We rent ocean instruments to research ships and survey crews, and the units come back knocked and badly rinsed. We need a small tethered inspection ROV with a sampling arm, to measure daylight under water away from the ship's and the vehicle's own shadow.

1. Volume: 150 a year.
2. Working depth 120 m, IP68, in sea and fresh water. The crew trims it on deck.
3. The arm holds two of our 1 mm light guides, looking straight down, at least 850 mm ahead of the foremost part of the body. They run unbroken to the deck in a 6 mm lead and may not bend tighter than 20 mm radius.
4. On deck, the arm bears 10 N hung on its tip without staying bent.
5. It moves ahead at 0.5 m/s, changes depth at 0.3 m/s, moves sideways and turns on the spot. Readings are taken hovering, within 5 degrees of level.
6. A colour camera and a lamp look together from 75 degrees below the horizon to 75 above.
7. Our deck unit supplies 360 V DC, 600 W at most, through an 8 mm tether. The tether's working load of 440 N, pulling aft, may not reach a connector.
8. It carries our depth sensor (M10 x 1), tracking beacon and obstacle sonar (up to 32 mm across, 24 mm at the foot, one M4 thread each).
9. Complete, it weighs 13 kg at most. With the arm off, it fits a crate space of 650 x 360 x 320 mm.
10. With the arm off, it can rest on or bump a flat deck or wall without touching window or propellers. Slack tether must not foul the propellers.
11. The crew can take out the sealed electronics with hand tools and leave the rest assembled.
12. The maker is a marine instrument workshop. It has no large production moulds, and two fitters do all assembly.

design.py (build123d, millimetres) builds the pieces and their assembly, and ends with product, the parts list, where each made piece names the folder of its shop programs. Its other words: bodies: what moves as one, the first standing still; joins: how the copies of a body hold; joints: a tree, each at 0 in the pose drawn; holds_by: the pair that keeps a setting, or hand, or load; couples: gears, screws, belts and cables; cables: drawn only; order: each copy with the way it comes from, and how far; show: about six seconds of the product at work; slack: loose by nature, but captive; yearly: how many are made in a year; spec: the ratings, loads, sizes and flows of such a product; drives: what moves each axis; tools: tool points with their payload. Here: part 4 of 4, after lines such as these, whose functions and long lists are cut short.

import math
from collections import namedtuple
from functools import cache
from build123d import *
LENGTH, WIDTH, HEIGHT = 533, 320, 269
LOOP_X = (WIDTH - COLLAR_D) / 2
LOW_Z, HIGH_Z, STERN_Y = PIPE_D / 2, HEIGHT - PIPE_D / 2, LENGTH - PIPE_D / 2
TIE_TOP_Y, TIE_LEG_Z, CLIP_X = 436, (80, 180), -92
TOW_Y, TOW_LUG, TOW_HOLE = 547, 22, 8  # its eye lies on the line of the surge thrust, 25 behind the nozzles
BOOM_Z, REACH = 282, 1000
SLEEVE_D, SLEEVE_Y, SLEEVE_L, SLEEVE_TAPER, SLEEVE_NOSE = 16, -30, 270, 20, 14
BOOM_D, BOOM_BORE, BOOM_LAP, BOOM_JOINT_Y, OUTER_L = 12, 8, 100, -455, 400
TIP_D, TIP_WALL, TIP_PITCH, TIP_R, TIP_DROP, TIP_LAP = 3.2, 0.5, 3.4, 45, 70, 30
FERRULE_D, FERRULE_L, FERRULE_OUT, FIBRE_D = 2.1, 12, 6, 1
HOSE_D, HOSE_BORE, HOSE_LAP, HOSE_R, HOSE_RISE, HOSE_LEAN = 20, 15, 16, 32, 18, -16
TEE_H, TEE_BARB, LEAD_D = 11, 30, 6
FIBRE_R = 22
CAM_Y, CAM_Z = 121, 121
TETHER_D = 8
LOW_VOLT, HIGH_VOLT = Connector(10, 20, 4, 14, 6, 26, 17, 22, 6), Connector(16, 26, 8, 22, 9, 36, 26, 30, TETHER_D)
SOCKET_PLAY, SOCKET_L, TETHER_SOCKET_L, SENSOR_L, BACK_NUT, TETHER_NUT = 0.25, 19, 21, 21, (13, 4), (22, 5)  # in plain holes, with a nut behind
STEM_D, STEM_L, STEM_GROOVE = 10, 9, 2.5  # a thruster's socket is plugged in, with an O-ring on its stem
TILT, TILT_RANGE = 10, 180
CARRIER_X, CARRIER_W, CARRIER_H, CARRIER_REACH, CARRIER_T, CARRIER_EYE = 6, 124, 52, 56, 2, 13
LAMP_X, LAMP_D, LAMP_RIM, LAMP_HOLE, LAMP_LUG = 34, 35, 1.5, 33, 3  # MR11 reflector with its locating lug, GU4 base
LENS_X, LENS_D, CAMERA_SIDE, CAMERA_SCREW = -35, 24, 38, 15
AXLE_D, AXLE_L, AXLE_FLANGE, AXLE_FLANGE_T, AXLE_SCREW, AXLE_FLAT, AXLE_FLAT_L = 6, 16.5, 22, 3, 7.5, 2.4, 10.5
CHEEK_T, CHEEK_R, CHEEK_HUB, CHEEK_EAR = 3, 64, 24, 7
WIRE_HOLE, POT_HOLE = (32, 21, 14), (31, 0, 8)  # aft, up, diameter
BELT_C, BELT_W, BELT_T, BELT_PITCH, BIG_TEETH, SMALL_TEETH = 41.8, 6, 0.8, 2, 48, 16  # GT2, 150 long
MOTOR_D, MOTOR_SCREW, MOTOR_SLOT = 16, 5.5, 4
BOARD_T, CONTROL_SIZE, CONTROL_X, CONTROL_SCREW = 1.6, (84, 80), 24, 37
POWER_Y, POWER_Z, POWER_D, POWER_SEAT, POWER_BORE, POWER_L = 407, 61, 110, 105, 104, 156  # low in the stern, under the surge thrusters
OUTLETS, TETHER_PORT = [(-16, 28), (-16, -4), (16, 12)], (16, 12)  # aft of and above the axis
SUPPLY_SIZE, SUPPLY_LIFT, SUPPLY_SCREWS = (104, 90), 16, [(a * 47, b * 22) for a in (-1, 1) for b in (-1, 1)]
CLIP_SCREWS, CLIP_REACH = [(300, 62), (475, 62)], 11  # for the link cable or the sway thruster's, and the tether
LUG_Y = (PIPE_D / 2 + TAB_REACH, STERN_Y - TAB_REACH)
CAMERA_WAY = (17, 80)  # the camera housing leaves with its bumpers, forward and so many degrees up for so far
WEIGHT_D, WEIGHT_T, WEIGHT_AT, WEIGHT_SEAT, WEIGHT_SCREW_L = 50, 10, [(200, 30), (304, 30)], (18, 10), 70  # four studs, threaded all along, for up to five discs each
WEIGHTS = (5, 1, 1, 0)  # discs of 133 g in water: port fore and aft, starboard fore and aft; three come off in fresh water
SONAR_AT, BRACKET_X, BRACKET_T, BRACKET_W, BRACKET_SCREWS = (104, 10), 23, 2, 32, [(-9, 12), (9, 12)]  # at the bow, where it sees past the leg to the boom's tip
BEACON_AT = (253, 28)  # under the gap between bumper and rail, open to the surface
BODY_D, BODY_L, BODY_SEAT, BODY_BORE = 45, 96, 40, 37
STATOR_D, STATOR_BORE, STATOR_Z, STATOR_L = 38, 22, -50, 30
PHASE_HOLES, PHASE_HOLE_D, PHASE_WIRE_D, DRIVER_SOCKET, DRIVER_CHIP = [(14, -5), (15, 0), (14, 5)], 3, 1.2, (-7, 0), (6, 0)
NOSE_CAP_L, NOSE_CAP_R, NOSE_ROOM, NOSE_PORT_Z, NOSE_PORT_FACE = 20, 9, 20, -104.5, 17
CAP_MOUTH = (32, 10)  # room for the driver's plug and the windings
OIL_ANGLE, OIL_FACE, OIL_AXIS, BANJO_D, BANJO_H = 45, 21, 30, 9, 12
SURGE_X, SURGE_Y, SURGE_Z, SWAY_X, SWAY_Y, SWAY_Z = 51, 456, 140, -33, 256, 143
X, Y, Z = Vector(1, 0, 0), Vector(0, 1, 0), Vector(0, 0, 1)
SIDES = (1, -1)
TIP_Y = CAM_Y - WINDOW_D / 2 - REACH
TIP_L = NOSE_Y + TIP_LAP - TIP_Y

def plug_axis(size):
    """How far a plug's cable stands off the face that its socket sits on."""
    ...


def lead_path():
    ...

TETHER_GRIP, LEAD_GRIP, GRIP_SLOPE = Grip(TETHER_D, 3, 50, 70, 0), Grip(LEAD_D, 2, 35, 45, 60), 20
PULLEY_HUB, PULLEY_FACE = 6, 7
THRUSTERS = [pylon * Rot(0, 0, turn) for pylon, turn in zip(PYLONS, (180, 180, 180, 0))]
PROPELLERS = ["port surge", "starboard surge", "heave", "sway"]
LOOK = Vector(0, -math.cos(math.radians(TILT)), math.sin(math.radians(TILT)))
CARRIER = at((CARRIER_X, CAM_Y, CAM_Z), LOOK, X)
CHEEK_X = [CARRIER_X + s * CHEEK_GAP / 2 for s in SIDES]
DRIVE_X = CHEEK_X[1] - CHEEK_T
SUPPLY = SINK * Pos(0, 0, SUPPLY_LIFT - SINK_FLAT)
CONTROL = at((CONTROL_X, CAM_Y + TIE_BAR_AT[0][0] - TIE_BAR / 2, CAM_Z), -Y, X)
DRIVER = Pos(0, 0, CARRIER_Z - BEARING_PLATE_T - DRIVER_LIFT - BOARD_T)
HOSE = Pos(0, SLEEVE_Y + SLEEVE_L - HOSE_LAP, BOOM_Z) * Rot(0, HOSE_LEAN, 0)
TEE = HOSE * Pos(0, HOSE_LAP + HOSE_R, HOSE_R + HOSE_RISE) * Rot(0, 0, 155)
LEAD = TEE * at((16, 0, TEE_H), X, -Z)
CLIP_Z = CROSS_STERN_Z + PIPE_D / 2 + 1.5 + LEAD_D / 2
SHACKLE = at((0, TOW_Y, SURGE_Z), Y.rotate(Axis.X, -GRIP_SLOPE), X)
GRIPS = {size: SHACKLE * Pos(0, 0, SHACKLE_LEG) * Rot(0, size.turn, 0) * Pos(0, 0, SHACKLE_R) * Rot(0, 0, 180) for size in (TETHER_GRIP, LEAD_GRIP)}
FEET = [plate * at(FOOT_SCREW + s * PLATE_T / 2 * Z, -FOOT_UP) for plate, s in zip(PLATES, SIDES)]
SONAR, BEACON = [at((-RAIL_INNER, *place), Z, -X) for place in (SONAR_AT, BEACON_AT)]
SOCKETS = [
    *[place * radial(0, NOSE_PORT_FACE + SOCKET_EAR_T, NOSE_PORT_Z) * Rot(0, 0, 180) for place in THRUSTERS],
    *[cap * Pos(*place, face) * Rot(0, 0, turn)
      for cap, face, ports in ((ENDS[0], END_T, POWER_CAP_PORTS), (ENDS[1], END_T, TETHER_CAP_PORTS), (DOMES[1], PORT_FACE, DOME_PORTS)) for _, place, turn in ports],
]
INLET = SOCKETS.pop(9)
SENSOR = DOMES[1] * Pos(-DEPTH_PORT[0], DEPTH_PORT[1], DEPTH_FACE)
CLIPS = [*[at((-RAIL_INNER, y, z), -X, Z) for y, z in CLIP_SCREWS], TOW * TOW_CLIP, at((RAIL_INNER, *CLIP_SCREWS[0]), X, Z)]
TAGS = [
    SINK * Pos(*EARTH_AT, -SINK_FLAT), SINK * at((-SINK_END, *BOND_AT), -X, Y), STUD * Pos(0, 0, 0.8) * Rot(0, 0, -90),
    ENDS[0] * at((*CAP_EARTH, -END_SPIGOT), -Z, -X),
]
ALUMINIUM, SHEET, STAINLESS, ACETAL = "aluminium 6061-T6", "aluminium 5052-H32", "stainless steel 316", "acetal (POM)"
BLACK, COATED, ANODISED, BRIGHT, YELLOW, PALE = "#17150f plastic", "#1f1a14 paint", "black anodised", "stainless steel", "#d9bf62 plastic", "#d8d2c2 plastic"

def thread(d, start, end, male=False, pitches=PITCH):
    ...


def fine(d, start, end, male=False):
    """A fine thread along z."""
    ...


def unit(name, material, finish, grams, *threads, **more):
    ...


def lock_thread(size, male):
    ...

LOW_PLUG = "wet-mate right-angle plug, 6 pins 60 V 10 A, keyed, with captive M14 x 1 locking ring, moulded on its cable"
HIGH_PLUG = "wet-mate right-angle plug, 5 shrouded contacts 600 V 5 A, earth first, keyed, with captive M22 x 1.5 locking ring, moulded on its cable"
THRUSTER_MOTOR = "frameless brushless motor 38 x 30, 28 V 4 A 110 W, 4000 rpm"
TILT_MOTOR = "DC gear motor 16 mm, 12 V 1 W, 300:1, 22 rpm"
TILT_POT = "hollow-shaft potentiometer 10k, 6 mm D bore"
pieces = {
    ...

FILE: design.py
    "Plug": unit(LOW_PLUG, "PVC", "black rubber", 7),
    "Lock ring": unit(LOW_PLUG, ACETAL, BLACK, 4, lock_thread(LOW_VOLT, False)),
    "Tether plug": unit(HIGH_PLUG, "PVC", "black rubber", 18),
    "Tether ring": unit(HIGH_PLUG, ACETAL, BLACK, 10, lock_thread(HIGH_VOLT, False)),
    "Depth sensor": unit("quartz pressure sensor 20 bar, 12 V, with frequency outputs for pressure and temperature, M10 x 1 with a face groove", STAINLESS, BRIGHT, 55, fine(10, 0, -SENSOR_L, True), fine(10, 25, 17, True)),
    "Sensor cap": unit("buffer tube adapter M10 x 1", "PVC", "#c9c7ae plastic", 18, fine(10, 17, 27)),
    "Beacon": unit("acoustic tracking transponder with its own sealed battery", "PVC", "black rubber", 60, thread(4, (0, 0, 0), (0, 0, 8))),
    "Sonar": unit("obstacle sonar 12 V 1 W, potted, with cable", "PVC", "black rubber", 55, thread(4, (0, 0, 0), (0, 0, 8))),
    "Lamp": unit("LED reflector lamp MR11 GU4, 10 to 30 V 4 W, 350 lm", "glass", "#e6ecdc plastic", 14),
    "Lamp socket": unit("ceramic lamp socket GU4 with leads", "ceramic", "white plastic", 6),
    "Camera": unit("colour NTSC camera 12 V 1.5 W, 0.3 lux, with lens", ALUMINIUM, BLACK, 70, *[thread(3, (s * CAMERA_SCREW, s * CAMERA_SCREW, 0), (s * CAMERA_SCREW, s * CAMERA_SCREW, -7)) for s in SIDES]),
    "Tilt motor": unit(TILT_MOTOR, "steel", BRIGHT, 26, *[thread(2, (0, s * MOTOR_SCREW, 0), (0, s * MOTOR_SCREW, -4)) for s in SIDES]),
    "Tilt motor shaft": unit(TILT_MOTOR, "steel", BRIGHT, 1),
    "Tilt pulley": unit("GT2 pulley 48 teeth, bore 6", ALUMINIUM, "aluminium", 20, thread(3, (0, 9, PULLEY_HUB / 2), (0, AXLE_D / 2, PULLEY_HUB / 2))),
    "Motor pulley": unit("GT2 pulley 16 teeth, bore 3", ALUMINIUM, "aluminium", 4, thread(3, (0, 6, PULLEY_HUB / 2), (0, 1.5, PULLEY_HUB / 2))),
    "Tilt belt": unit("GT2 toothed belt 150 x 6", "rubber CR", "black rubber", 1.5),
    "Tilt pot": unit(TILT_POT, "PA6", BLACK, 5),
    "Tilt pot rotor": unit(TILT_POT, "PA6", BLACK, 1),
    "Telemetry unit": unit("video and RS-485 telemetry modem 12 V 2 W", ALUMINIUM, "aluminium", 65),
    "Converter": unit("isolated DC-DC half brick 360 V to 28 V 600 W", ALUMINIUM, BLACK, 140),
    "Earth tag": unit("ring terminal M4 with locking teeth", "brass C260", "nickel", 0.6),
    "Earth stud": unit("capacitor-discharge weld stud M4 x 10", SHEET, "aluminium", 0.4, thread(4, (0, 0, 10), (0, 0, 0.8), True)),
    "Anode": unit("zinc anode 16 x 10", "zinc", "zinc steel", 13),
    "Standoff": unit("hexagon standoff M3 x 16, male and female", "brass C360", "brass", 3, thread(3, (0, 0, 0), (0, 0, -6), True), thread(3, (0, 0, SUPPLY_LIFT), (0, 0, SUPPLY_LIFT - 7))),
    "Stator": unit(THRUSTER_MOTOR, "steel", "copper", 175),
    "Rotor": unit(THRUSTER_MOTOR, "steel", "nickel", 65),
    "Wave washer": unit("bearing preload wave washer 18.8 x 15 x 0.2", "stainless spring steel 301", BRIGHT, 0.2, flexible=True),
    "Lip seal": unit("rotary shaft seal 6 x 16 x 5 with two opposed sprung lips", "rubber NBR", "black rubber", 1),
    "Thermal pad": unit("self-adhesive fluorosilicone thermal pad 7 x 5 x 2.5, 6 W/mK", "silicone", "grey plastic", 0.2),
    "Phase sleeve": unit("nitrile sleeve 1.5 x 3", "rubber NBR", "black rubber", 0.1),
    "Harness grommet": unit("push-in grommet for a 14 mm hole", "rubber NBR", "black rubber", 0.5),
    "Pot grommet": unit("push-in grommet for an 8 mm hole", "rubber NBR", "black rubber", 0.2),
    "Driver spacer": unit("nylon spacer 2.7 x 4.5 x 3", "PA6", "white plastic", 0.1),
    "Oil banjo": unit("banjo fitting M5 with 5 mm barb and seal rings", "acetal (POM)", BLACK, 1),
    "Sealing screw": unit("hollow banjo screw M5 x 18", STAINLESS, BRIGHT, 3, thread(5, (0, 0, -BANJO_H), (0, 0, -18), True)),
    "Oil reservoir": unit("clear polyurethane bladder hose 5 x 8, bulb 14 x 0.3", "TPU", "clear", 2.5),
    "Reservoir sleeve": unit("heat-shrink sleeve 8", "PVC", "black rubber", 0.2),
    "Reservoir clip": unit("ear clip 8", STAINLESS, BRIGHT, 1),
}


def each(name, *numbers):
    return [f"{name}-{n}" for n in numbers]


def first(name, count):
    return each(name, *range(1, count + 1))


def pair(name, n):
    """The two copies of a piece in thruster n, or on side n."""
    return each(name, 2 * n - 1, 2 * n)


def trio(name, n):
    return each(name, 3 * n - 2, 3 * n - 1, 3 * n)


def spot(place, *point):
    return (place * Pos(*point)).position


def way(place, direction):
    return spot(place, direction) - place.position


def listed(vector):
    return [round(v, 3) for v in Vector(vector)]


THRUSTER_NUMBERS = (1, 2, 3, 4)
PROPELLER_COPIES = {1: "Propeller-1", 2: "Left propeller-1", 3: "Left propeller-2", 4: "Propeller-2"}
joins = [
    # TIG welds of the crash frame
    *[[f"Front hoop-{n}", f"Rear hoop-{n}", "weld"] for n in (1, 2)],
    *[[tube, hoop, "weld"] for tube in first("Cross tube", 3) for hoop in first("Rear hoop", 2)],
    *[[tab, hoop, "weld"] for tab, hoop in zip(first("Frame tab", 4), first("Front hoop", 2) + first("Rear hoop", 2))],
    *[[f"Gusset-{n}", tube, "weld"] for n in (1, 2) for tube in (f"Rear hoop-{n}", "Cross tube-2")],
    *[["Tow post-1", tube, "weld"] for tube in each("Cross tube", 2, 3)],
    *[[plug, tube, "weld"] for plug, tube in zip(first("Frame plug", 5), first("Rear hoop", 2) + first("Cross tube", 3))],
    *[[tie, hoop, "tie"] for tie, hoop in zip(first("Frame tie", 3), each("Rear hoop", 2, 1, 1))],
    ["Lead clip-1", "Cross tube-2", "clamp"], ["Boom tie-1", "Boom coupler-1", "tie"], ["Lead potting-1", "Hose tee-1", "glue"],
    *[[bush, "Tow post-1", "press"] for bush in first("Tow bush", 2)], *[[grip, "Shackle-1", "linked"] for grip in ("Tether grip-1", "Lead grip-1")],
    *[[f"Collar {half}-{n}", f"Front hoop-{n}", "clamp"] for half in ("cap", "saddle") for n in (1, 2)],
    ["Clamp lid-1", "Root sleeve-1", "clamp"], ["Clamp block-1", "Boom bar-1", "clamp"],
    *[[a, b, "glue"] for a, b in [("Root sleeve-1", "Inner boom-1"), ("Inner boom-1", "Boom coupler-1"), ("Boom coupler-1", "Outer boom-1"), ("Outer boom-1", "Boom nose-1")]],
    *[[f"Tip tube-{n}", other, "glue"] for n in (1, 2) for other in ("Boom nose-1", f"Ferrule-{n}")],
    *[[sleeve, tube, "crimp"] for sleeve in first("Tip sleeve", 2) for tube in first("Tip tube", 2)],
    ["Hose tie-1", "Fibre hose-1", "tie"], ["Fibre hose-1", "Root sleeve-1", "press"], ["Hose tee-1", "Fibre hose-1", "press"], ["Lead hose-1", "Hose tee-1", "press"], ["Lead hose clip-1", "Lead hose-1", "crimp"],
    ["Tilt bush-1", "Sensor cheek-1", "press"], ["Tilt bush-2", "Drive cheek-1", "press"],
    *[[piece, "Sensor cheek-1", "press"] for piece in first("Stop pin", 2) + ["Pot grommet-1"]],
    *[[grommet, "Drive cheek-1", "press"] for grommet in first("Harness grommet", 2)],
    ["Lamp socket-1", "Lamp-1", "press"],  # its spring contacts grip the lamp's pins
    ["Sink pin-1", "Tether cap-1", "press"], ["Earth stud-1", "Power tube-1", "weld"], ["Converter-1", "Supply board-1", "solder"],
    ["Float-1", "Top shell-1", "glue"], ["Nose grille-1", "Top shell-1", "glue"], ["Duct rim-1", "Top shell-1", "glue"], ["Duct guard-1", "Duct rim-1", "press"],
    *[join for n in THRUSTER_NUMBERS for join in [
        [f"Stator-{n}", f"Motor tube-{n}", "glue"], [f"Rotor-{n}", f"Motor shaft-{n}", "glue"], [f"Bearing plate-{n}", f"Motor tube-{n}", "glue"],
        [f"Lip seal-{n}", f"Tail cap-{n}", "press"], [f"Drive pin-{n}", f"Motor shaft-{n}", "press"], [f"Thermal pad-{n}", f"Bearing plate-{n}", "glue"],
        *[[sleeve, f"Bearing plate-{n}", "press"] for sleeve in trio("Phase sleeve", n)],
        [f"Bearing outer ring-{2 * n - 1}", f"Bearing plate-{n}", "glue"],
        *[[inner, f"Motor shaft-{n}", "press"] for inner in pair("Bearing inner ring", n)],
        *[[banjo, f"Oil reservoir-{n}", "press"] for banjo in pair("Oil banjo", n)],
        *[[clip, f"Oil reservoir-{n}", "crimp"] for clip in pair("Reservoir clip", n)],
        *[[sleeve, f"Oil reservoir-{n}", "press"] for sleeve in pair("Reservoir sleeve", n)],
        *[[tie, f"Motor tube-{n}", "tie"] for tie in pair("Thruster tie", n)],
    ]],
]


def put(names, source=None, travel=40):
    names = [names] if isinstance(names, str) else names
    return {"put": names} if source is None else {"put": names, "from": listed(source), "travel": travel}


def fitted(name, steps, source, travel):
    """A group that is built aside, and then put in."""
    return [{"group": name, "steps": steps}, put(f"@{name}", source, travel)]


def tied(names):
    return {**put(names), "in_place": "tied"}


def plugged(n, source):
    return put([f"Plug-{n}", f"Lock ring-{n}"], source, 12)


def bulkhead_socket(n, source):
    """Socket n of the housings, with its O-ring and its nut."""
    return [*fitted(f"socket {n}", [put(f"Socket-{n}"), put(f"Socket O-ring-{n}", -source, 25)], source, 35), put(f"Back nut-{n}", -source, 10)]


def bolted(name, numbers, source):
    return [put(each(f"{name} washer", *numbers), source, 12), put(each(f"{name} screw", *numbers), source, 40)]


def thruster_steps(n):
    place = THRUSTERS[n - 1]
    aft, out, side, oil = way(place, Z), way(place, X), way(place, Y), way(place * Rot(0, 0, OIL_ANGLE), X)
    front, rear = ([f"Bearing outer ring-{k}", f"Bearing inner ring-{k}"] for k in (2 * n - 1, 2 * n))
    return [
        put(f"Motor tube-{n}"), put(f"Stator-{n}", aft, 60),
        *fitted(f"driver {n}", [
            put(f"Bearing plate-{n}"), put(trio("Phase sleeve", n), aft, 15), put(f"Thermal pad-{n}", -aft, 10),
            put(pair("Driver spacer", n), -aft, 10), put(f"Driver board-{n}", -aft, 10), put(pair("Driver screw", n), -aft, 15)], -aft, 45),
        *fitted(f"rotor {n}", [put(f"Motor shaft-{n}"), put(f"Rotor-{n}", -aft, 50), put(front, -aft, 10), put(rear, aft, 50)], aft, 70),
        *fitted(f"tail {n}", [put(f"Tail cap-{n}"), put(f"Lip seal-{n}", -aft, 40), put(f"Wave washer-{n}", -aft, 35), put(f"Thruster O-ring-{2 * n}", -aft, 15)], aft, 70),
        *fitted(f"nose {n}", [
            put(f"Nose cap-{n}"), put(f"Thruster O-ring-{2 * n - 1}", aft, 15),
            *fitted(f"thruster socket {n}", [put(f"Thruster socket-{n}"), put(f"Stem O-ring-{n}", -out, 10)], out, 20), put(f"Socket screw-{n}", out, 15),
            put(f"Anode-{n + 1}", -out, 10), put(f"Anode screw-{n + 1}", -out, 20)], -aft, 30),
        put(f"Pylon-{n}", aft, 45), put(f"Bail-{n}", -aft, 150), put(pair("Bail nut", n), aft, 12),
        *fitted(f"reservoir {n}", [
            put(f"Oil reservoir-{n}"), put(f"Reservoir sleeve-{2 * n - 1}", -aft, 20), put(f"Reservoir sleeve-{2 * n}", aft, 20),
            put(f"Reservoir clip-{2 * n - 1}", -aft, 12), put(f"Reservoir clip-{2 * n}", aft, 12),
            put(f"Oil banjo-{2 * n - 1}", -aft, 15), put(f"Oil banjo-{2 * n}", aft, 15)], oil, 25),
        put(pair("Sealing screw", n), oil, 25), tied(pair("Thruster tie", n)), plugged(n, out),
        put(f"Intake guard-{n}", aft, 40), put(pair("Guard screw", n), aft, 40),
        put(f"Drive pin-{n}", side, 30), put(PROPELLER_COPIES[n], aft, 30), put(f"Propeller screw-{n}", aft, 20),
        put(f"Nozzle-{n}", aft, 45), *bolted("Nozzle", (2 * n - 1, 2 * n), aft),
    ]


carrier_steps = [
    put("Camera carrier-1"), put("Tilt axle-1", X, 10), put(each("Axle screw", 1, 2), -X, 10), put("Tilt axle-2", -X, 10), put(each("Axle screw", 3, 4), X, 10),
    put("Lamp-1", LOOK, 40), put("Lamp bezel-1", LOOK, 10), put(first("Bezel screw", 4), -LOOK, 10), put("Lamp socket-1", -LOOK, 10),
    put("Light baffle-1", LOOK, 10), put(first("Baffle screw", 2), -LOOK, 12), put("Camera-1", -LOOK, 20), put(first("Camera screw", 2), LOOK, 12),
]
chassis_steps = [
    put("Drive cheek-1"), put(first("Harness grommet", 2), -X, 10), put("Tilt bush-2", X, 10),
    *fitted("tilt motor", [put("Motor slide-1"), put(["Tilt motor-1", "Tilt motor shaft-1"], X, 20), put(first("Motor screw", 2), -X, 10)], -X, 45),
    put(first("Tie bar", 2), X, 10), put(each("Cheek screw", 3, 4), -X, 12), put("Control board-1", -Y, 15), put(first("Control board screw", 4), -Y, 12),
    *fitted("carrier", carrier_steps, X, 25),
    *fitted("sensor cheek", [put("Sensor cheek-1"), put(["Tilt bush-1", "Pot grommet-1"], -X, 10), put(first("Stop pin", 2), -X, 15)], X, 25), put(each("Cheek screw", 1, 2), X, 12),
    put(["Tilt pot-1", "Tilt pot rotor-1"], X, 20), put(first("Pot screw", 2), X, 10),
    *fitted("belt drive", [put("Tilt pulley-1"), put("Motor pulley-1", Y, 20), {"put": ["Tilt belt-1"], "in_place": "wound"}], -X, 20),  # the belt goes on slack, with its pulleys
    put("Pulley screw-1", LOOK, 20), put("Pulley screw-2", Z, 15), put(first("Slide screw", 2), -X, 20),
    put("Telemetry unit-1", Y, 15), put(first("Telemetry screw", 2), Y, 12),
]
camera_steps = [
    put("Starboard dome-1"), put("Window O-ring-2", X, 15), *bulkhead_socket(6, -X), *bulkhead_socket(7, -X),
    *fitted("depth sensor", [put("Depth sensor-1"), put("Sensor O-ring-1", X, 25)], -X, 35),
    put("Back nut-8", X, 10), put(first("Chassis post", 3), X, 35),
    *fitted("camera chassis", chassis_steps, X, 40), put(first("Chassis screw", 3), X, 45), put("Window-1", X, 170),
    *fitted("port dome", [put("Port dome-1"), put("Window O-ring-1", -X, 15)], X, 30), put("Relief valve-1", -X, 20),
    *[step for n, s, name in zip((1, 2), SIDES, ("Port bumper", "Starboard bumper")) for step in [
        *fitted(name.lower(), [put(f"{name}-1"), put([f"Frame insert-{n}", f"Rail sleeve-{n + 4}"], s * X, 25), put(f"Foot insert-{n}", way(FEET[n - 1], Z), 15)], s * X, 50),
        *bolted("Dome", (2 * n - 1, 2 * n), s * X)]],
]
power_steps = [
    put("Tether cap-1"), put("Power O-ring-2", X, 20), *bulkhead_socket(4, -X), *bulkhead_socket(5, -X), *fitted("inlet", [put("Tether socket-1"), put("Tether O-ring-1", X, 25)], -X, 25),
    put("Tether nut-1", X, 12), put("Sink pin-1", X, 12), put("Heat sink-1", X, 15), put(first("Sink screw", 2), X, 25),
    put("Earth tag-1", Z, 10), put("Earth screw-1", Z, 10), put("Converter-1", Z, 20), put(first("Converter screw", 4), Z, 25),
    put(first("Standoff", 4), Z, 12), put("Supply board-1", Z, 15), put(first("Supply board screw", 4), Z, 10),
    *fitted("power tube", [put("Power tube-1"), put("Earth stud-1", -Z, 15), put("Earth tag-3", -Z, 15), put("Earth nut-1", -Z, 15)], X, 170),
    put("Earth tag-2", X, 30), put("Earth screw-2", X, 30),
    *fitted("power cap", [
        put("Power cap-1"), put("Power O-ring-1", -X, 20), *[step for n in (1, 2, 3) for step in bulkhead_socket(n, X)],
        put("Earth tag-4", -X, 10), put("Earth screw-3", -X, 12), put("Anode-1", X, 10), put("Anode screw-1", X, 20)], X, 25),
    put("Vent screw-1", X, 15),
]
frame_steps = [
    put("Rear hoop-1"), put(first("Cross tube", 3), -X, 20), put("Tow post-1", -X, LOOP_X + 10), put("Rear hoop-2", -X, 20), put(first("Front hoop", 2), -Y, 20),
    put(first("Gusset", 2), Y, 20), put(each("Frame tab", 1, 3), -X, 20), put(each("Frame tab", 2, 4), X, 20),
    *[{"put": [f"Frame plug-{n}"], "path": [[0, 0, 6], [s * 20, 0, 0]]} for n, s in zip((1, 2), SIDES)], put("Frame plug-4", Z, 60), put(each("Frame plug", 3, 5), Y, 340),
    put("Tow bush-1", X, 10), put("Tow bush-2", -X, 10),
]
tip_steps = [
    put("Tip tube-1"), put("Tip tube-2", -X, 10), put("Tip sleeve-1", Y, 70), put("Tip sleeve-2", -Z, 25), put(first("Ferrule", 2), -Z, 10), put("Boom nose-1", Y, 35),
]
boom_steps = [
    put("Root sleeve-1"), put("Inner boom-1", -Y, BOOM_LAP + 10), put("Boom coupler-1", -Y, 40), put("Outer boom-1", -Y, 40), *fitted("tip", tip_steps, -Y, 60),
]


def out_of_seat(name, steps, aside, then):
    """A cross member with its thrusters, which is brought to its pocket in the port plate."""
    return [{"group": name, "steps": steps}, {"put": [f"@{name}"], "path": [listed(-aside * X), listed(then)]}]


def plate_screws(n, source):
    """What holds the cross members to the plate of side n."""
    return [
        put(pair("Tray screw", 3 - n), -Z, 20), *bolted("Bulkhead", (2 * n - 1, 2 * n), source), *bolted("Beam", range(4 * n - 3, 4 * n + 1), source),
        put(pair("Rail insert", n) + [f"Rail insert-{n + 4}"], source, 15)]


def trim_steps(stud, inward):
    """The discs come from below, and can be changed on the finished vehicle."""
    discs = range(sum(WEIGHTS[:stud - 1]) + 1, sum(WEIGHTS[:stud]) + 1)
    names = each("Trim weight", *discs) + [f"Weight nut-{stud}"]
    return [{"put": [name], "path": [listed((WEIGHT_SCREW_L - 8 - k * WEIGHT_T) * inward), listed(-60 * Z)]} for k, name in enumerate(names)]


order = [
    put("Belly tray-1"), put("Port plate-1", X, 40),
    *out_of_seat("surge unit", [put("Surge beam-1"), *[step for n in (1, 2) for step in fitted(f"thruster {n}", thruster_steps(n), Z, 30)], *bolted("Pylon", (1, 2, 3, 4), -Z)], 4, 150 * Z),
    *out_of_seat("heave unit", [put("Heave bulkhead-1"), *fitted("thruster 3", thruster_steps(3), -Y, 30), *bolted("Mast", (1, 2), Y)], 4, 200 * Z),
    *out_of_seat("sway unit", [put("Sway beam-1"), *fitted("thruster 4", thruster_steps(4), Z, 30), *bolted("Pylon", (5, 6), -Z)], 18, -120 * Y),
    *plate_screws(1, X), put("Starboard plate-1", -X, 40), *plate_screws(2, -X),
    *[step for n, s in zip((1, 2), SIDES) for step in (put(pair("Weight washer", n), s * X, 15), put(pair("Weight screw", n), s * X, WEIGHT_SCREW_L + 10))],
    *[step for n, s, name in zip((1, 2), SIDES, ("Port rail", "Starboard rail")) for step in [
        *fitted(name.lower(), [put(f"{name}-1"), put([f"Frame insert-{n + 2}", *pair("Rail sleeve", n)], s * X, 25), put(trio("Shell insert", n), Z, 15)], s * X, 50),
        *bolted("Rail", (2 * n - 1, 2 * n), s * X)]],
    put(first("Beacon bracket", 2), -X, 20), put(first("Bracket screw", 4), -X, 20),
    *fitted("top", [
        put("Top shell-1"), put("Float-1", -Z, 110), put("Nose grille-1", -Z, 95), put("Grille washer-1", Z, 10), put("Grille screw-1", Z, 20),
        put("Duct rim-1", Z, 20)], Z, 120), put(first("Shell screw", 6), Z, 25),
    {"group": "crash frame", "steps": frame_steps},  # it slides on with its stern raised, so that the top tube passes the duct's rim
    {**put("@crash frame", Y, 700), "turn": {"at": [0, LUG_Y[0], CAM_Z], "axis": [1, 0, 0], "angle": 3.6}}, put("Duct guard-1", Z, 25),
    put("Frame washer-3", X, 8), put("Frame washer-4", -X, 8), put("Frame bolt-3", X, 30), put("Frame bolt-4", -X, 30),
    *[step for stud, inward in zip((1, 2, 3, 4), (-X, -X, X, X)) for step in trim_steps(stud, inward)],
    {"put": ["Sonar-1"], "path": [[2.5, 0, 1], [0, -150, 0]]}, put("Sonar screw-1", -Z, 12), put("Beacon-1", -X, 50), put("Beacon screw-1", -Z, 12),
    *[{"put": [f"Collar saddle-{n}"], "path": [[0, 0, -10], [s * 50, 0, 0]]} for n, s in zip((1, 2), SIDES)], put(first("Collar cap", 2), Z, 20), put(first("Collar screw", 8), Z, 25),
    put("Clamp block-1", -Y, 240), put("Boom bar-1", X, 330), {"put": ["Bar cap-1"], "path": [[0, 0, -3], [0, -200, 0]]}, put(first("Bar screw", 2), Z, 45),
    *[{"put": [f"Bar set screw-{n}"], "path": [[0, 15, 0], [s * 30, 0, 0]]} for n, s in zip((1, 2), SIDES)],
    *fitted("boom", boom_steps, Z, 30), put("Clamp lid-1", Z, 20), put(first("Lid screw", 10), Z, 25),
    put("Fibre hose-1", Y, 20), put("Hose tee-1", way(TEE, Z), 20), {"put": ["Lead potting-1"], "in_place": "poured"},
    *fitted("lead hose", [put("Lead hose-1"), put("Lead hose clip-1", -way(LEAD, Z), 15)], way(LEAD, Z), 20),
    tied(first("Frame tie", 3) + ["Lead clip-1", "Hose tie-1", "Boom tie-1"]),
    # Both pressure housings go in last, and come out on deck with frame, boom, shell and thrusters left on: the one after six screws, the other after four.
    {"group": "camera housing", "steps": camera_steps}, {"put": ["@camera housing"], "path": [listed(-CAMERA_WAY[1] * Y.rotate(Axis.X, -CAMERA_WAY[0])), listed(-180 * Y)]},
    *[step for n, s in zip((1, 2), SIDES) for step in [
        put(f"Foot screw-{n}", way(FEET[n - 1], Z), 35), *bolted("Rail", [n + 4], s * X), put(f"Frame washer-{n}", s * X, 8), put(f"Frame bolt-{n}", s * X, 30)]],
    put("Sensor cap-1", -X, 15),
    *fitted("power housing", power_steps, -Z, 130), *bolted("Power cap", (1, 2), X), *bolted("Power cap", (3, 4), -X),
    *[plugged(n, X) for n in (5, 6, 7)], *[plugged(n, -X) for n in (8, 9, 10, 11)],
    put("Link clip-1", -X, 12), put("Clip screw-1", -X, 20), put("Link clip-2", X, 12), put("Clip screw-3", X, 20),
    put(["Tether plug-1", "Tether ring-1"], -X, 60), put("Tether clip-1", -X, 12), put("Clip screw-2", -X, 20),
    put("Tether clip-2", way(CLIPS[2], Z), 12), put("Post screw-1", way(CLIPS[2], Z), 20),
    put("Shackle-1", way(SHACKLE, Z), 30), put("Shackle pin-1", X, 30), tied(["Tether grip-1", "Lead grip-1"]),
]


def run(d, corners, body="hull", radius=None):
    """The stations of a cable along straight legs, with bends of a little over three diameters unless a radius is given."""
    corners = [Vector(c) for c in corners]
    legs = [(b - a).normalized() for a, b in zip(corners, corners[1:])]
    stations = [(corners[0], legs[0])]
    for corner, before, after in zip(corners[1:], legs, legs[1:]):
        back = (radius or 3.2 * d) * math.tan(math.radians(before.get_angle(after)) / 2)
        stations += [(corner - before * back, before), (corner + after * back, after)]
    stations.append((corners[-1], legs[-1]))
    return [[body, listed(point), listed(heading)] for k, (point, heading) in enumerate(stations) if k == 0 or (point - stations[k - 1][0]).length > 0.5]


def cable(d, finish, *corners):
    return {"d": d, "finish": finish, "through": run(d, corners)}


def boot(n, out):
    """Where the cable leaves plug n, and a point further out."""
    return [spot(SOCKETS[n - 1], LOW_VOLT.boot + length, 0, plug_axis(LOW_VOLT)) for length in (0, out)]


def tail(n, out):
    """The inner end of socket n of a housing, and a point further in."""
    return [spot(SOCKETS[n - 1], 0, 0, -SOCKET_L - length) for length in (0, out)]


def inlet_tail(up, out):
    return [spot(INLET, 0, 0, -TETHER_SOCKET_L - length) + up * Z for length in (0, out)]

def clipped(n, d, along):
    """A point on the cable through clip n, so far aft of it."""
    ahead = way(CLIPS[n - 1], Y)
    return spot(CLIPS[n - 1], CLIP_REACH, 0, d / 2 + 1) + ahead * along * math.copysign(1, ahead.Y)


def gripped(size, along):
    """A point on the cable through a grip, so far from its mouth."""
    return spot(GRIPS[size], 0, (size.cable + size.rope) / 2, size.eye + along)


def in_power(x, y, z):
    return Vector(x, POWER_Y + y, POWER_Z + z)


def driver_lead(place, side, finish):
    """From a thruster's socket, once round the nose cap's mouth, to the driver board: 140 long, so that it is plugged in with the cap held aside."""
    bend, y, r, low, top = 5, 0.85 * side, CAP_MOUTH[0] / 2 - 3 - 0.85 * side, 3 - BODY_L, DRIVER.position.Z - DRIVER_HEADER_H
    rise, turn = top - bend - low, r - bend + y
    stations = [
        ((NOSE_PORT_FACE - STEM_L, y, NOSE_PORT_Z), -X), ((bend - turn, y, NOSE_PORT_Z), -X), ((-turn, y, NOSE_PORT_Z + bend), Z), ((-turn, y, low - bend), Z), ((-turn, y - bend, low), -Y),
        *[(Vector(0, -r, low + rise * k / 4).rotate(Axis.Z, 90 * k), X.rotate(Axis.Z, 90 * k)) for k in range(5)],
        (((r - y) / 2, -(r + y) / 2, top - bend), Y), ((0, -y, top - bend), -X), ((DRIVER_SOCKET[0] + bend, -y, top - bend), -X), ((DRIVER_SOCKET[0], -y, top), Z)]
    return {"d": 1.5, "finish": finish, "through": [["hull", listed(spot(place, point)), listed(way(place, heading))] for point, heading in stations]}


def barrel(n, out):
    """The mouth of earth tag n, and a point further out."""
    return [spot(TAGS[n - 1], 11 + length, 0, 1.6) for length in (0, out)]


def to_supply(start, height, place, high):
    """From a socket's tail over the supply board, and down into its connector."""
    over, top = header(SUPPLY, place, height, high)
    return [*start, Vector(start[1].X, start[1].Y, over.Z), over, top] if over.Z - start[1].Z > 12 else [*start, over, top]


def header(board_place, place, out, high):
    """A point over a board's connector, and the connector's top."""
    return [spot(board_place, *place, BOARD_T + high + length) for length in (out, 0)]


def in_camera(x, y, z):
    return Vector(x, CAM_Y + y, CAM_Z + z)


def to_carrier(d, finish, x, rear, place, side):
    """From the back of camera or lamp to the tilt axis, along which it twists, and on to the control board."""
    turning = run(d, [spot(CARRIER, x, 0, rear), spot(CARRIER, x, 0, 0), spot(CARRIER, x + side * (3.2 * d + 1), 0, 0)], "camera")
    top = header(CONTROL, place, 0, HEADER_H)[1]
    return {"d": d, "finish": finish, "through": turning + run(d, [in_camera(top.X - side * (3.2 * d + 1), 0, 0), in_camera(top.X, 0, 0), top])}


def fibre(side):
    x = side * TIP_PITCH / 2
    tip = Vector(x, TIP_Y, BOOM_Z - TIP_DROP - FERRULE_OUT)
    back, across, high = -4.5, -side * 0.6, TEE_H + 1.5  # in the tee it keeps to the outside of the corner
    stations = [
        (tip, Z), ((x, TIP_Y, BOOM_Z - TIP_R), Z), ((x, TIP_Y + TIP_R * (1 - math.sqrt(0.5)), BOOM_Z - TIP_R * (1 - math.sqrt(0.5))), Y + Z), ((x, TIP_Y + TIP_R, BOOM_Z), Y), ((x, TIP_Y + TIP_L, BOOM_Z), Y),
        ((x, SLEEVE_Y + BOOM_LAP, BOOM_Z), Y), (spot(HOSE, x + 2.5, HOSE_LAP, 0), Y), (spot(TEE, back, across, -HOSE_RISE), way(TEE, Z)),
        (spot(TEE, back, across, high - FIBRE_R), way(TEE, Z)), (spot(TEE, back + FIBRE_R, across, high), way(TEE, X)),
    ]
    return {"d": FIBRE_D, "finish": "white plastic", "through": [["hull", listed(point), listed(Vector(heading).normalized())] for point, heading in stations]}


# Rails and what they feed:
#   360 V, 2 A from the deck unit (fuses, insulation monitor, and the stop button that cuts this rail): tether, tether plug, supply board J1, fuse, converter.
#     The tether's earth core has a screw of its own on the heat sink, which is bolted to the tether cap's bare face; wires bond the tube's stud and the power cap.
#   28 V, 17 A from the converter: supply board J2 to J5, each fused, through plugs 5 to 8 and 1 to 4 to the driver board in each thruster (4 A, 5 A peak),
#     which commutates its motor by back-EMF over three phase wires; J6, plugs 9 and 10, to the control board (1 A).
#   5 V, 10 mA on the supply board to the thrust controller. It takes its orders over RS-485 that bears 60 V, and stops all thrusters when that falls silent.
#     It measures the current to the four thrusters, and slows them all alike when they would pass 16 A together.
#     A TVS diode on each line of that pair, beside J6, clamps surges at 53 V and stays shut at 28 V.
#     Each thruster has speed and direction lines of its own, behind resistors and clamps that bear 28 V: a wet plug or a flooded thruster stops only that one.
#   On the control board, 28 V goes through a MOSFET to the lamp (0.15 A); 12 V, 1 A from its step-down converter to the camera, telemetry unit, sonar (plug 11), depth sensor
#     and the tilt motor's bridge; 3.3 V, 0.1 A to the controller, the compass, the inclinometer and the tilt potentiometer.
#     The I2C bus of compass and inclinometer never leaves that board. No axis has a brake.
#     The controller counts the depth sensor's two frequencies against a 2 ppm crystal oscillator, which is 4 mm of depth.
#     The supply board's LED warns whoever opens the housing that it is live.
HEADER_H, DRIVER_HEADER_H, POWER_HEADER_H, INLET_HEADER_H = 6, 8.5, 11, 15.3
INBOARD_Y, RISE_Y, WIRE_X, MOTOR_BACK = 336, 306, CHEEK_X[1] - 13, DRIVE_X + 38
SUPPLY_SOCKETS = {5: (-37, 0), 6: (-37, 22), 7: (-37, -22), 8: (6, 0), 9: (6, -22)}
INLET_SOCKET, DATA_SOCKETS = (38, -4), [(-14, 29), (2, 29)]
CONTROL_SOCKETS = {"link": (-34, -21), "sonar": (-22, -21), "depth": (-34, 21), "motor": (-34, 0), "camera": (-22, 0), "lamp": (-6, 0), "pot": (34, 0), "telemetry": (0, 26)}
OUTLET_REACH = [POWER_Y + y - LOW_VOLT.boot - INBOARD_Y for y, _ in OUTLETS]
cables = [
    # The tether is clipped under the nozzles to the tow post; the loop from there to its grip is 135 long, and the grip's mouth never more than 125 away.
    cable(TETHER_D, "black rubber", *[spot(INLET, HIGH_VOLT.boot + length, 0, plug_axis(HIGH_VOLT)) for length in (0, 3)], clipped(2, TETHER_D, -7), clipped(2, TETHER_D, 64),
          clipped(3, TETHER_D, -34), clipped(3, TETHER_D, 40), (-27, 567, 148), gripped(TETHER_GRIP, -16), gripped(TETHER_GRIP, TETHER_GRIP.length + 30),
          (80, 745, 30), (138, 660, TETHER_D / 2), (205, 508, TETHER_D / 2)),
    *[cable(6, "black rubber", *boot(power, OUTLET_REACH[0]), (s * 58, INBOARD_Y, POWER_Z + OUTLETS[0][1]), (s * SURGE_X, RISE_Y, 125), *boot(n, SURGE_Y + NOSE_PORT_Z - LOW_VOLT.boot - RISE_Y)[::-1])
      for n, power, s in ((1, 5, 1), (2, 8, -1))],
    cable(6, "black rubber", *boot(6, OUTLET_REACH[1]), (56, INBOARD_Y, POWER_Z + OUTLETS[1][1]), (0, INBOARD_Y - 12, 29), *boot(3, 23)[::-1]),
    cable(6, "black rubber", *boot(7, 40), clipped(4, 6, 16), clipped(4, 6, -10), (112, SWAY_Y + 12, clipped(4, 6, 0).Z), *boot(4, 21)[::-1]),
    cable(6, "black rubber", *boot(9, 12), clipped(1, 6, 22), clipped(1, 6, -20), (-104, BEACON_AT[0] - 25, 76), *boot(10, 20)[::-1]),
    cable(5, "black rubber", *boot(11, 9), (-122, boot(11, 9)[1].Y, SONAR_AT[1] + 11), spot(SONAR, BRACKET_X, -12, 11)),
    # The power cap's leads and its earth bond have service loops over the board: they are plugged in with the cap held 120 off its seat.
    *[cable(2.4, "white plastic", *tail(n, 9), *[in_power(*corner) for corner in loop], *header(SUPPLY, SUPPLY_SOCKETS[n], height, POWER_HEADER_H)) for n, loop, height in (
        (5, [(30, -8, 39), (-24, -8, 41), (-24, 9, 41)], 32), (6, [(51, -34, 20), (-24, -35, 30), (-24, -18, 35)], 24), (7, [(46, 35, 22), (-24, 35, 30), (-24, 18, 35)], 24))],
    *[cable(2.4, "white plastic", *to_supply(tail(n, 8), height, SUPPLY_SOCKETS[n], POWER_HEADER_H)) for n, height in ((8, 23.4), (9, 22))],
    cable(3, "red plastic", *inlet_tail(0, 4.5), inlet_tail(8, 12.5)[1], *header(SUPPLY, INLET_SOCKET, 11, INLET_HEADER_H)),
    cable(1.5, "#6aa51c plastic", *inlet_tail(-4, 7.5), (inlet_tail(0, 7.5)[1].X, barrel(1, 0)[0].Y, barrel(1, 0)[0].Z), barrel(1, 0)[0]),
    cable(1.5, "#6aa51c plastic", *barrel(2, 7), (barrel(2, 0)[0].X + 2, POWER_Y - 43, POWER_Z - 14), (barrel(2, 0)[0].X + 2, POWER_Y - 41, POWER_Z + 20), (40, POWER_Y - 12, POWER_Z + 44), *barrel(3, 8)[::-1]),
    cable(1.5, "#6aa51c plastic", *barrel(3, 6), *[in_power(*corner) for corner in ((26, 6, 48), (-30, 6, 48), (-30, -14, 46), (44, -28, 38))], *barrel(4, 7)[::-1]),
    *[driver_lead(place, s, finish) for place in THRUSTERS for s, finish in zip(SIDES, ("red plastic", "black rubber"))],
    cable(1.5, "blue plastic", *to_supply(inlet_tail(4, 6), 32, DATA_SOCKETS[0], HEADER_H)),
    cable(1.5, "blue plastic", *to_supply([point - 2.6 * Y for point in tail(9, 5)], 14, DATA_SOCKETS[1], HEADER_H)),
    *[cable(PHASE_WIRE_D, "copper", spot(place, *phase, STATOR_Z - 5), spot(place, *phase, DRIVER.position.Z)) for place in THRUSTERS for phase in PHASE_HOLES],
    cable(2.5, "red plastic", *tail(10, 5), in_camera(WIRE_X + 3, WIRE_HOLE[0] + 1, -WIRE_HOLE[1] + 2), in_camera(-48, WIRE_HOLE[0] + 1, -WIRE_HOLE[1] + 2), in_camera(-30, 22, -WIRE_HOLE[1] + 2), *header(CONTROL, CONTROL_SOCKETS["link"], 10.4, HEADER_H)),
    cable(2, "grey plastic", *tail(11, 6), in_camera(WIRE_X + 1, WIRE_HOLE[0] - 2, -WIRE_HOLE[1] - 3), in_camera(-48, WIRE_HOLE[0] - 2, -WIRE_HOLE[1] - 3), in_camera(-30, 22, -27), in_camera(-14, 22, -27), *header(CONTROL, CONTROL_SOCKETS["sonar"], 10.4, HEADER_H)),
    cable(2, "grey plastic", spot(SENSOR, 0, 0, -SENSOR_L), spot(SENSOR, 0, 0, -SENSOR_L - 6.5), in_camera(WIRE_X, *WIRE_HOLE[:2]), in_camera(-48, *WIRE_HOLE[:2]), in_camera(-30, 22, WIRE_HOLE[1]), *header(CONTROL, CONTROL_SOCKETS["depth"], 10.4, HEADER_H)),
    cable(1, "red plastic", in_camera(MOTOR_BACK, BELT_C - 5, 0), in_camera(MOTOR_BACK + 4, BELT_C - 5, 0), in_camera(MOTOR_BACK + 4, 27.4, 0), *header(CONTROL, CONTROL_SOCKETS["motor"], 5, HEADER_H)),
    cable(1.5, "grey plastic", in_camera(CHEEK_X[0] + CHEEK_T + 7, 11, 0), in_camera(CHEEK_X[0] + CHEEK_T + 7, POT_HOLE[0], 0), in_camera(CHEEK_X[0] - 3, POT_HOLE[0], 0), in_camera(CHEEK_X[0] - 7, 26, 0), *header(CONTROL, CONTROL_SOCKETS["pot"], 6.4, HEADER_H)),
    cable(2, "grey plastic", in_camera(CONTROL_X, 54, 28), in_camera(CONTROL_X, 50, 47), in_camera(CONTROL_X, 24, 50), *header(CONTROL, CONTROL_SOCKETS["telemetry"], 8.4, HEADER_H)),
    to_carrier(2.5, "black rubber", LENS_X, CARRIER_REACH - CARRIER_T - 30, CONTROL_SOCKETS["camera"], 1),
    to_carrier(2, "white plastic", LAMP_X, CARRIER_REACH - 38, CONTROL_SOCKETS["lamp"], -1),
    *[fibre(s) for s in SIDES],
    {"d": LEAD_D, "finish": "dark grey plastic", "through": [
        *[["hull", listed(spot(LEAD, lead_path() @ t)), listed(way(LEAD, lead_path() % t))] for t in (0, 0.35, 0.7, 1)],
        *run(LEAD_D, [(-72, 318, 280), (-90, 365, 245), (-125, STERN_Y, CLIP_Z), (CLIP_X + 5, STERN_Y, CLIP_Z)], radius=FIBRE_R)]},
    # Behind its slack loop the fibre lead has a grip of its own on the tether's shackle; further out it is lashed to the tether, which takes the pull first.
    {"d": LEAD_D, "finish": PALE, "through": run(LEAD_D, [
        (CLIP_X + 5, STERN_Y, CLIP_Z), (-52, STERN_Y, CLIP_Z), (-22, STERN_Y, 257), (12, STERN_Y, 257), (52, STERN_Y + 22, 215), (-14, 570, 190), gripped(LEAD_GRIP, -25) + 26 * Z - 14 * X, gripped(LEAD_GRIP, -19),
        gripped(LEAD_GRIP, LEAD_GRIP.length + 22), (122, 600, LEAD_D / 2), (112, 660, LEAD_D / 2)], radius=FIBRE_R)},
    # the depth sensor's oil-filled buffer tube
    cable(3, PALE, spot(SENSOR, 0, 0, 30), spot(SENSOR, 0, 0, 62), (-118, 128, 188), (-86, 132, 219), (-50, 142, 230)),
]

# With its trim weights the vehicle hovers level and at most about 0.1 kg light in sea water; its centre of buoyancy stands 15 over its centre of mass.
# The heave duct lies 90 aft of the centre of the plan area, so the bow lifts in a dive. Between depths the controller gives up to 12 N of heave, for 0.35 m/s at 30 degrees;
# the readings are taken hovering, on about 1 N and within 2.5 degrees of level.
# Each thruster is filled with 55 ml of mineral oil, which is no piece
# The camera housing is closed under 0.3 bar of vacuum, drawn through its relief valve.
# A cross pin drives each propeller. Propeller, pylon, mast and guard screws, set screws and back nuts are set with thread locker; the heat sink and the converter lie in thermal grease.
# Frame bolts and rail, foot and shell screws have a locking patch, and are tightened onto their inserts. Stainless threads in aluminium go in with sealing paste.
# Every wet face of the aluminium is hard anodised, seal bores and grooves too; only threads, dry seats and the contacts for earth and anodes are masked.
# The power housing and each thruster have a zinc anode; on a thruster the bail bonds pylon and tail cap to it.
product = {
    "name": "Tethered mini ROV with fibre-optic radiance boom",
    "yearly": 150,
    "pieces": pieces,
    "bodies": {
        "hull": ["Belly tray-1"],
        "camera": [
            "Camera carrier-1", *first("Tilt axle", 2), *first("Axle screw", 4), "Lamp-1", "Lamp socket-1", "Lamp bezel-1", *first("Bezel screw", 4), "Camera-1", *first("Camera screw", 2),
            "Light baffle-1", *first("Baffle screw", 2), "Tilt pulley-1", "Pulley screw-1", "Tilt pot rotor-1"],
        "tether grip": ["Shackle-1", "Shackle pin-1", "Tether grip-1", "Lead grip-1"],
        "tilt motor rotor": ["Tilt motor shaft-1", "Motor pulley-1", "Pulley screw-2"],
        **{f"{name} rotor": [f"{piece}-{n}" for piece in ("Motor shaft", "Rotor", "Drive pin", "Propeller screw")] + [PROPELLER_COPIES[n]] + pair("Bearing inner ring", n)
           for n, name in zip(THRUSTER_NUMBERS, PROPELLERS)},
    },
    "joins": joins,
    "joints": [
        {"name": "tilt", "type": "hinge", "on": "hull", "moves": "camera", "at": [0, CAM_Y, CAM_Z], "axis": [1, 0, 0], "range": [TILT - TILT_RANGE / 2, TILT + TILT_RANGE / 2]},
        {"name": "tilt motor", "type": "hinge", "on": "hull", "moves": "tilt motor rotor", "at": [DRIVE_X, CAM_Y + BELT_C, CAM_Z], "axis": [1, 0, 0]},
        *[{"name": name, "type": "hinge", "on": "hull", "moves": f"{name} rotor", "at": listed(place.position), "axis": listed(way(place, Z))} for name, place in zip(PROPELLERS, THRUSTERS)],
        {"name": "grip", "type": "hinge", "on": "hull", "moves": "tether grip", "at": listed(SHACKLE.position), "axis": [1, 0, 0], "slack": True, "holds_by": "load"},
    ],
    "couples": [{"follows": "tilt motor", "drive": "tilt", "between": ["Motor pulley-1", "Tilt pulley-1"], "belt": "Tilt belt-1"}],
    "drives": [
        {"joint": "tilt", "by": ["Tilt motor-1", "Tilt motor shaft-1"], "rated": 0.3, "peak": 0.6, "speed": 44},
        *[{"joint": name, "by": [f"Stator-{n}", f"Rotor-{n}"], "rated": 0.21, "peak": 0.27, "speed": 24000} for n, name in zip(THRUSTER_NUMBERS, PROPELLERS)],
    ],
    "tools": [{"on": "Ferrule-1", "at": [TIP_PITCH / 2, TIP_Y, BOOM_Z - TIP_DROP - FERRULE_OUT], "payload_kg": 0}],  # it carries only light
    "cables": cables,
    "order": order,
    "show": [
        {"move": {"port surge": -1080, "starboard surge": 1080, "tilt": TILT}, "seconds": 1.5},
        {"move": {"port surge": -1800, "starboard surge": 360, "sway": 720}, "seconds": 1.2},
        {"light": True, "seconds": 0.3},
        {"move": {"heave": 1080, "tilt": TILT + 80}, "seconds": 1.5},
        {"move": {"heave": 0, "tilt": TILT - 80}, "seconds": 1.8},
    ],
    "spec": {
        "grams": 13000, "size": [None, WIDTH, None], "volts": 360, "watts": 600, "ip": 68,
        "loads": [{"on": "Tow post-1", "newtons": 440, "way": [0, 1, 0], "at": [0, TOW_Y, SURGE_Z]}],  # the tether's working load
    },
}
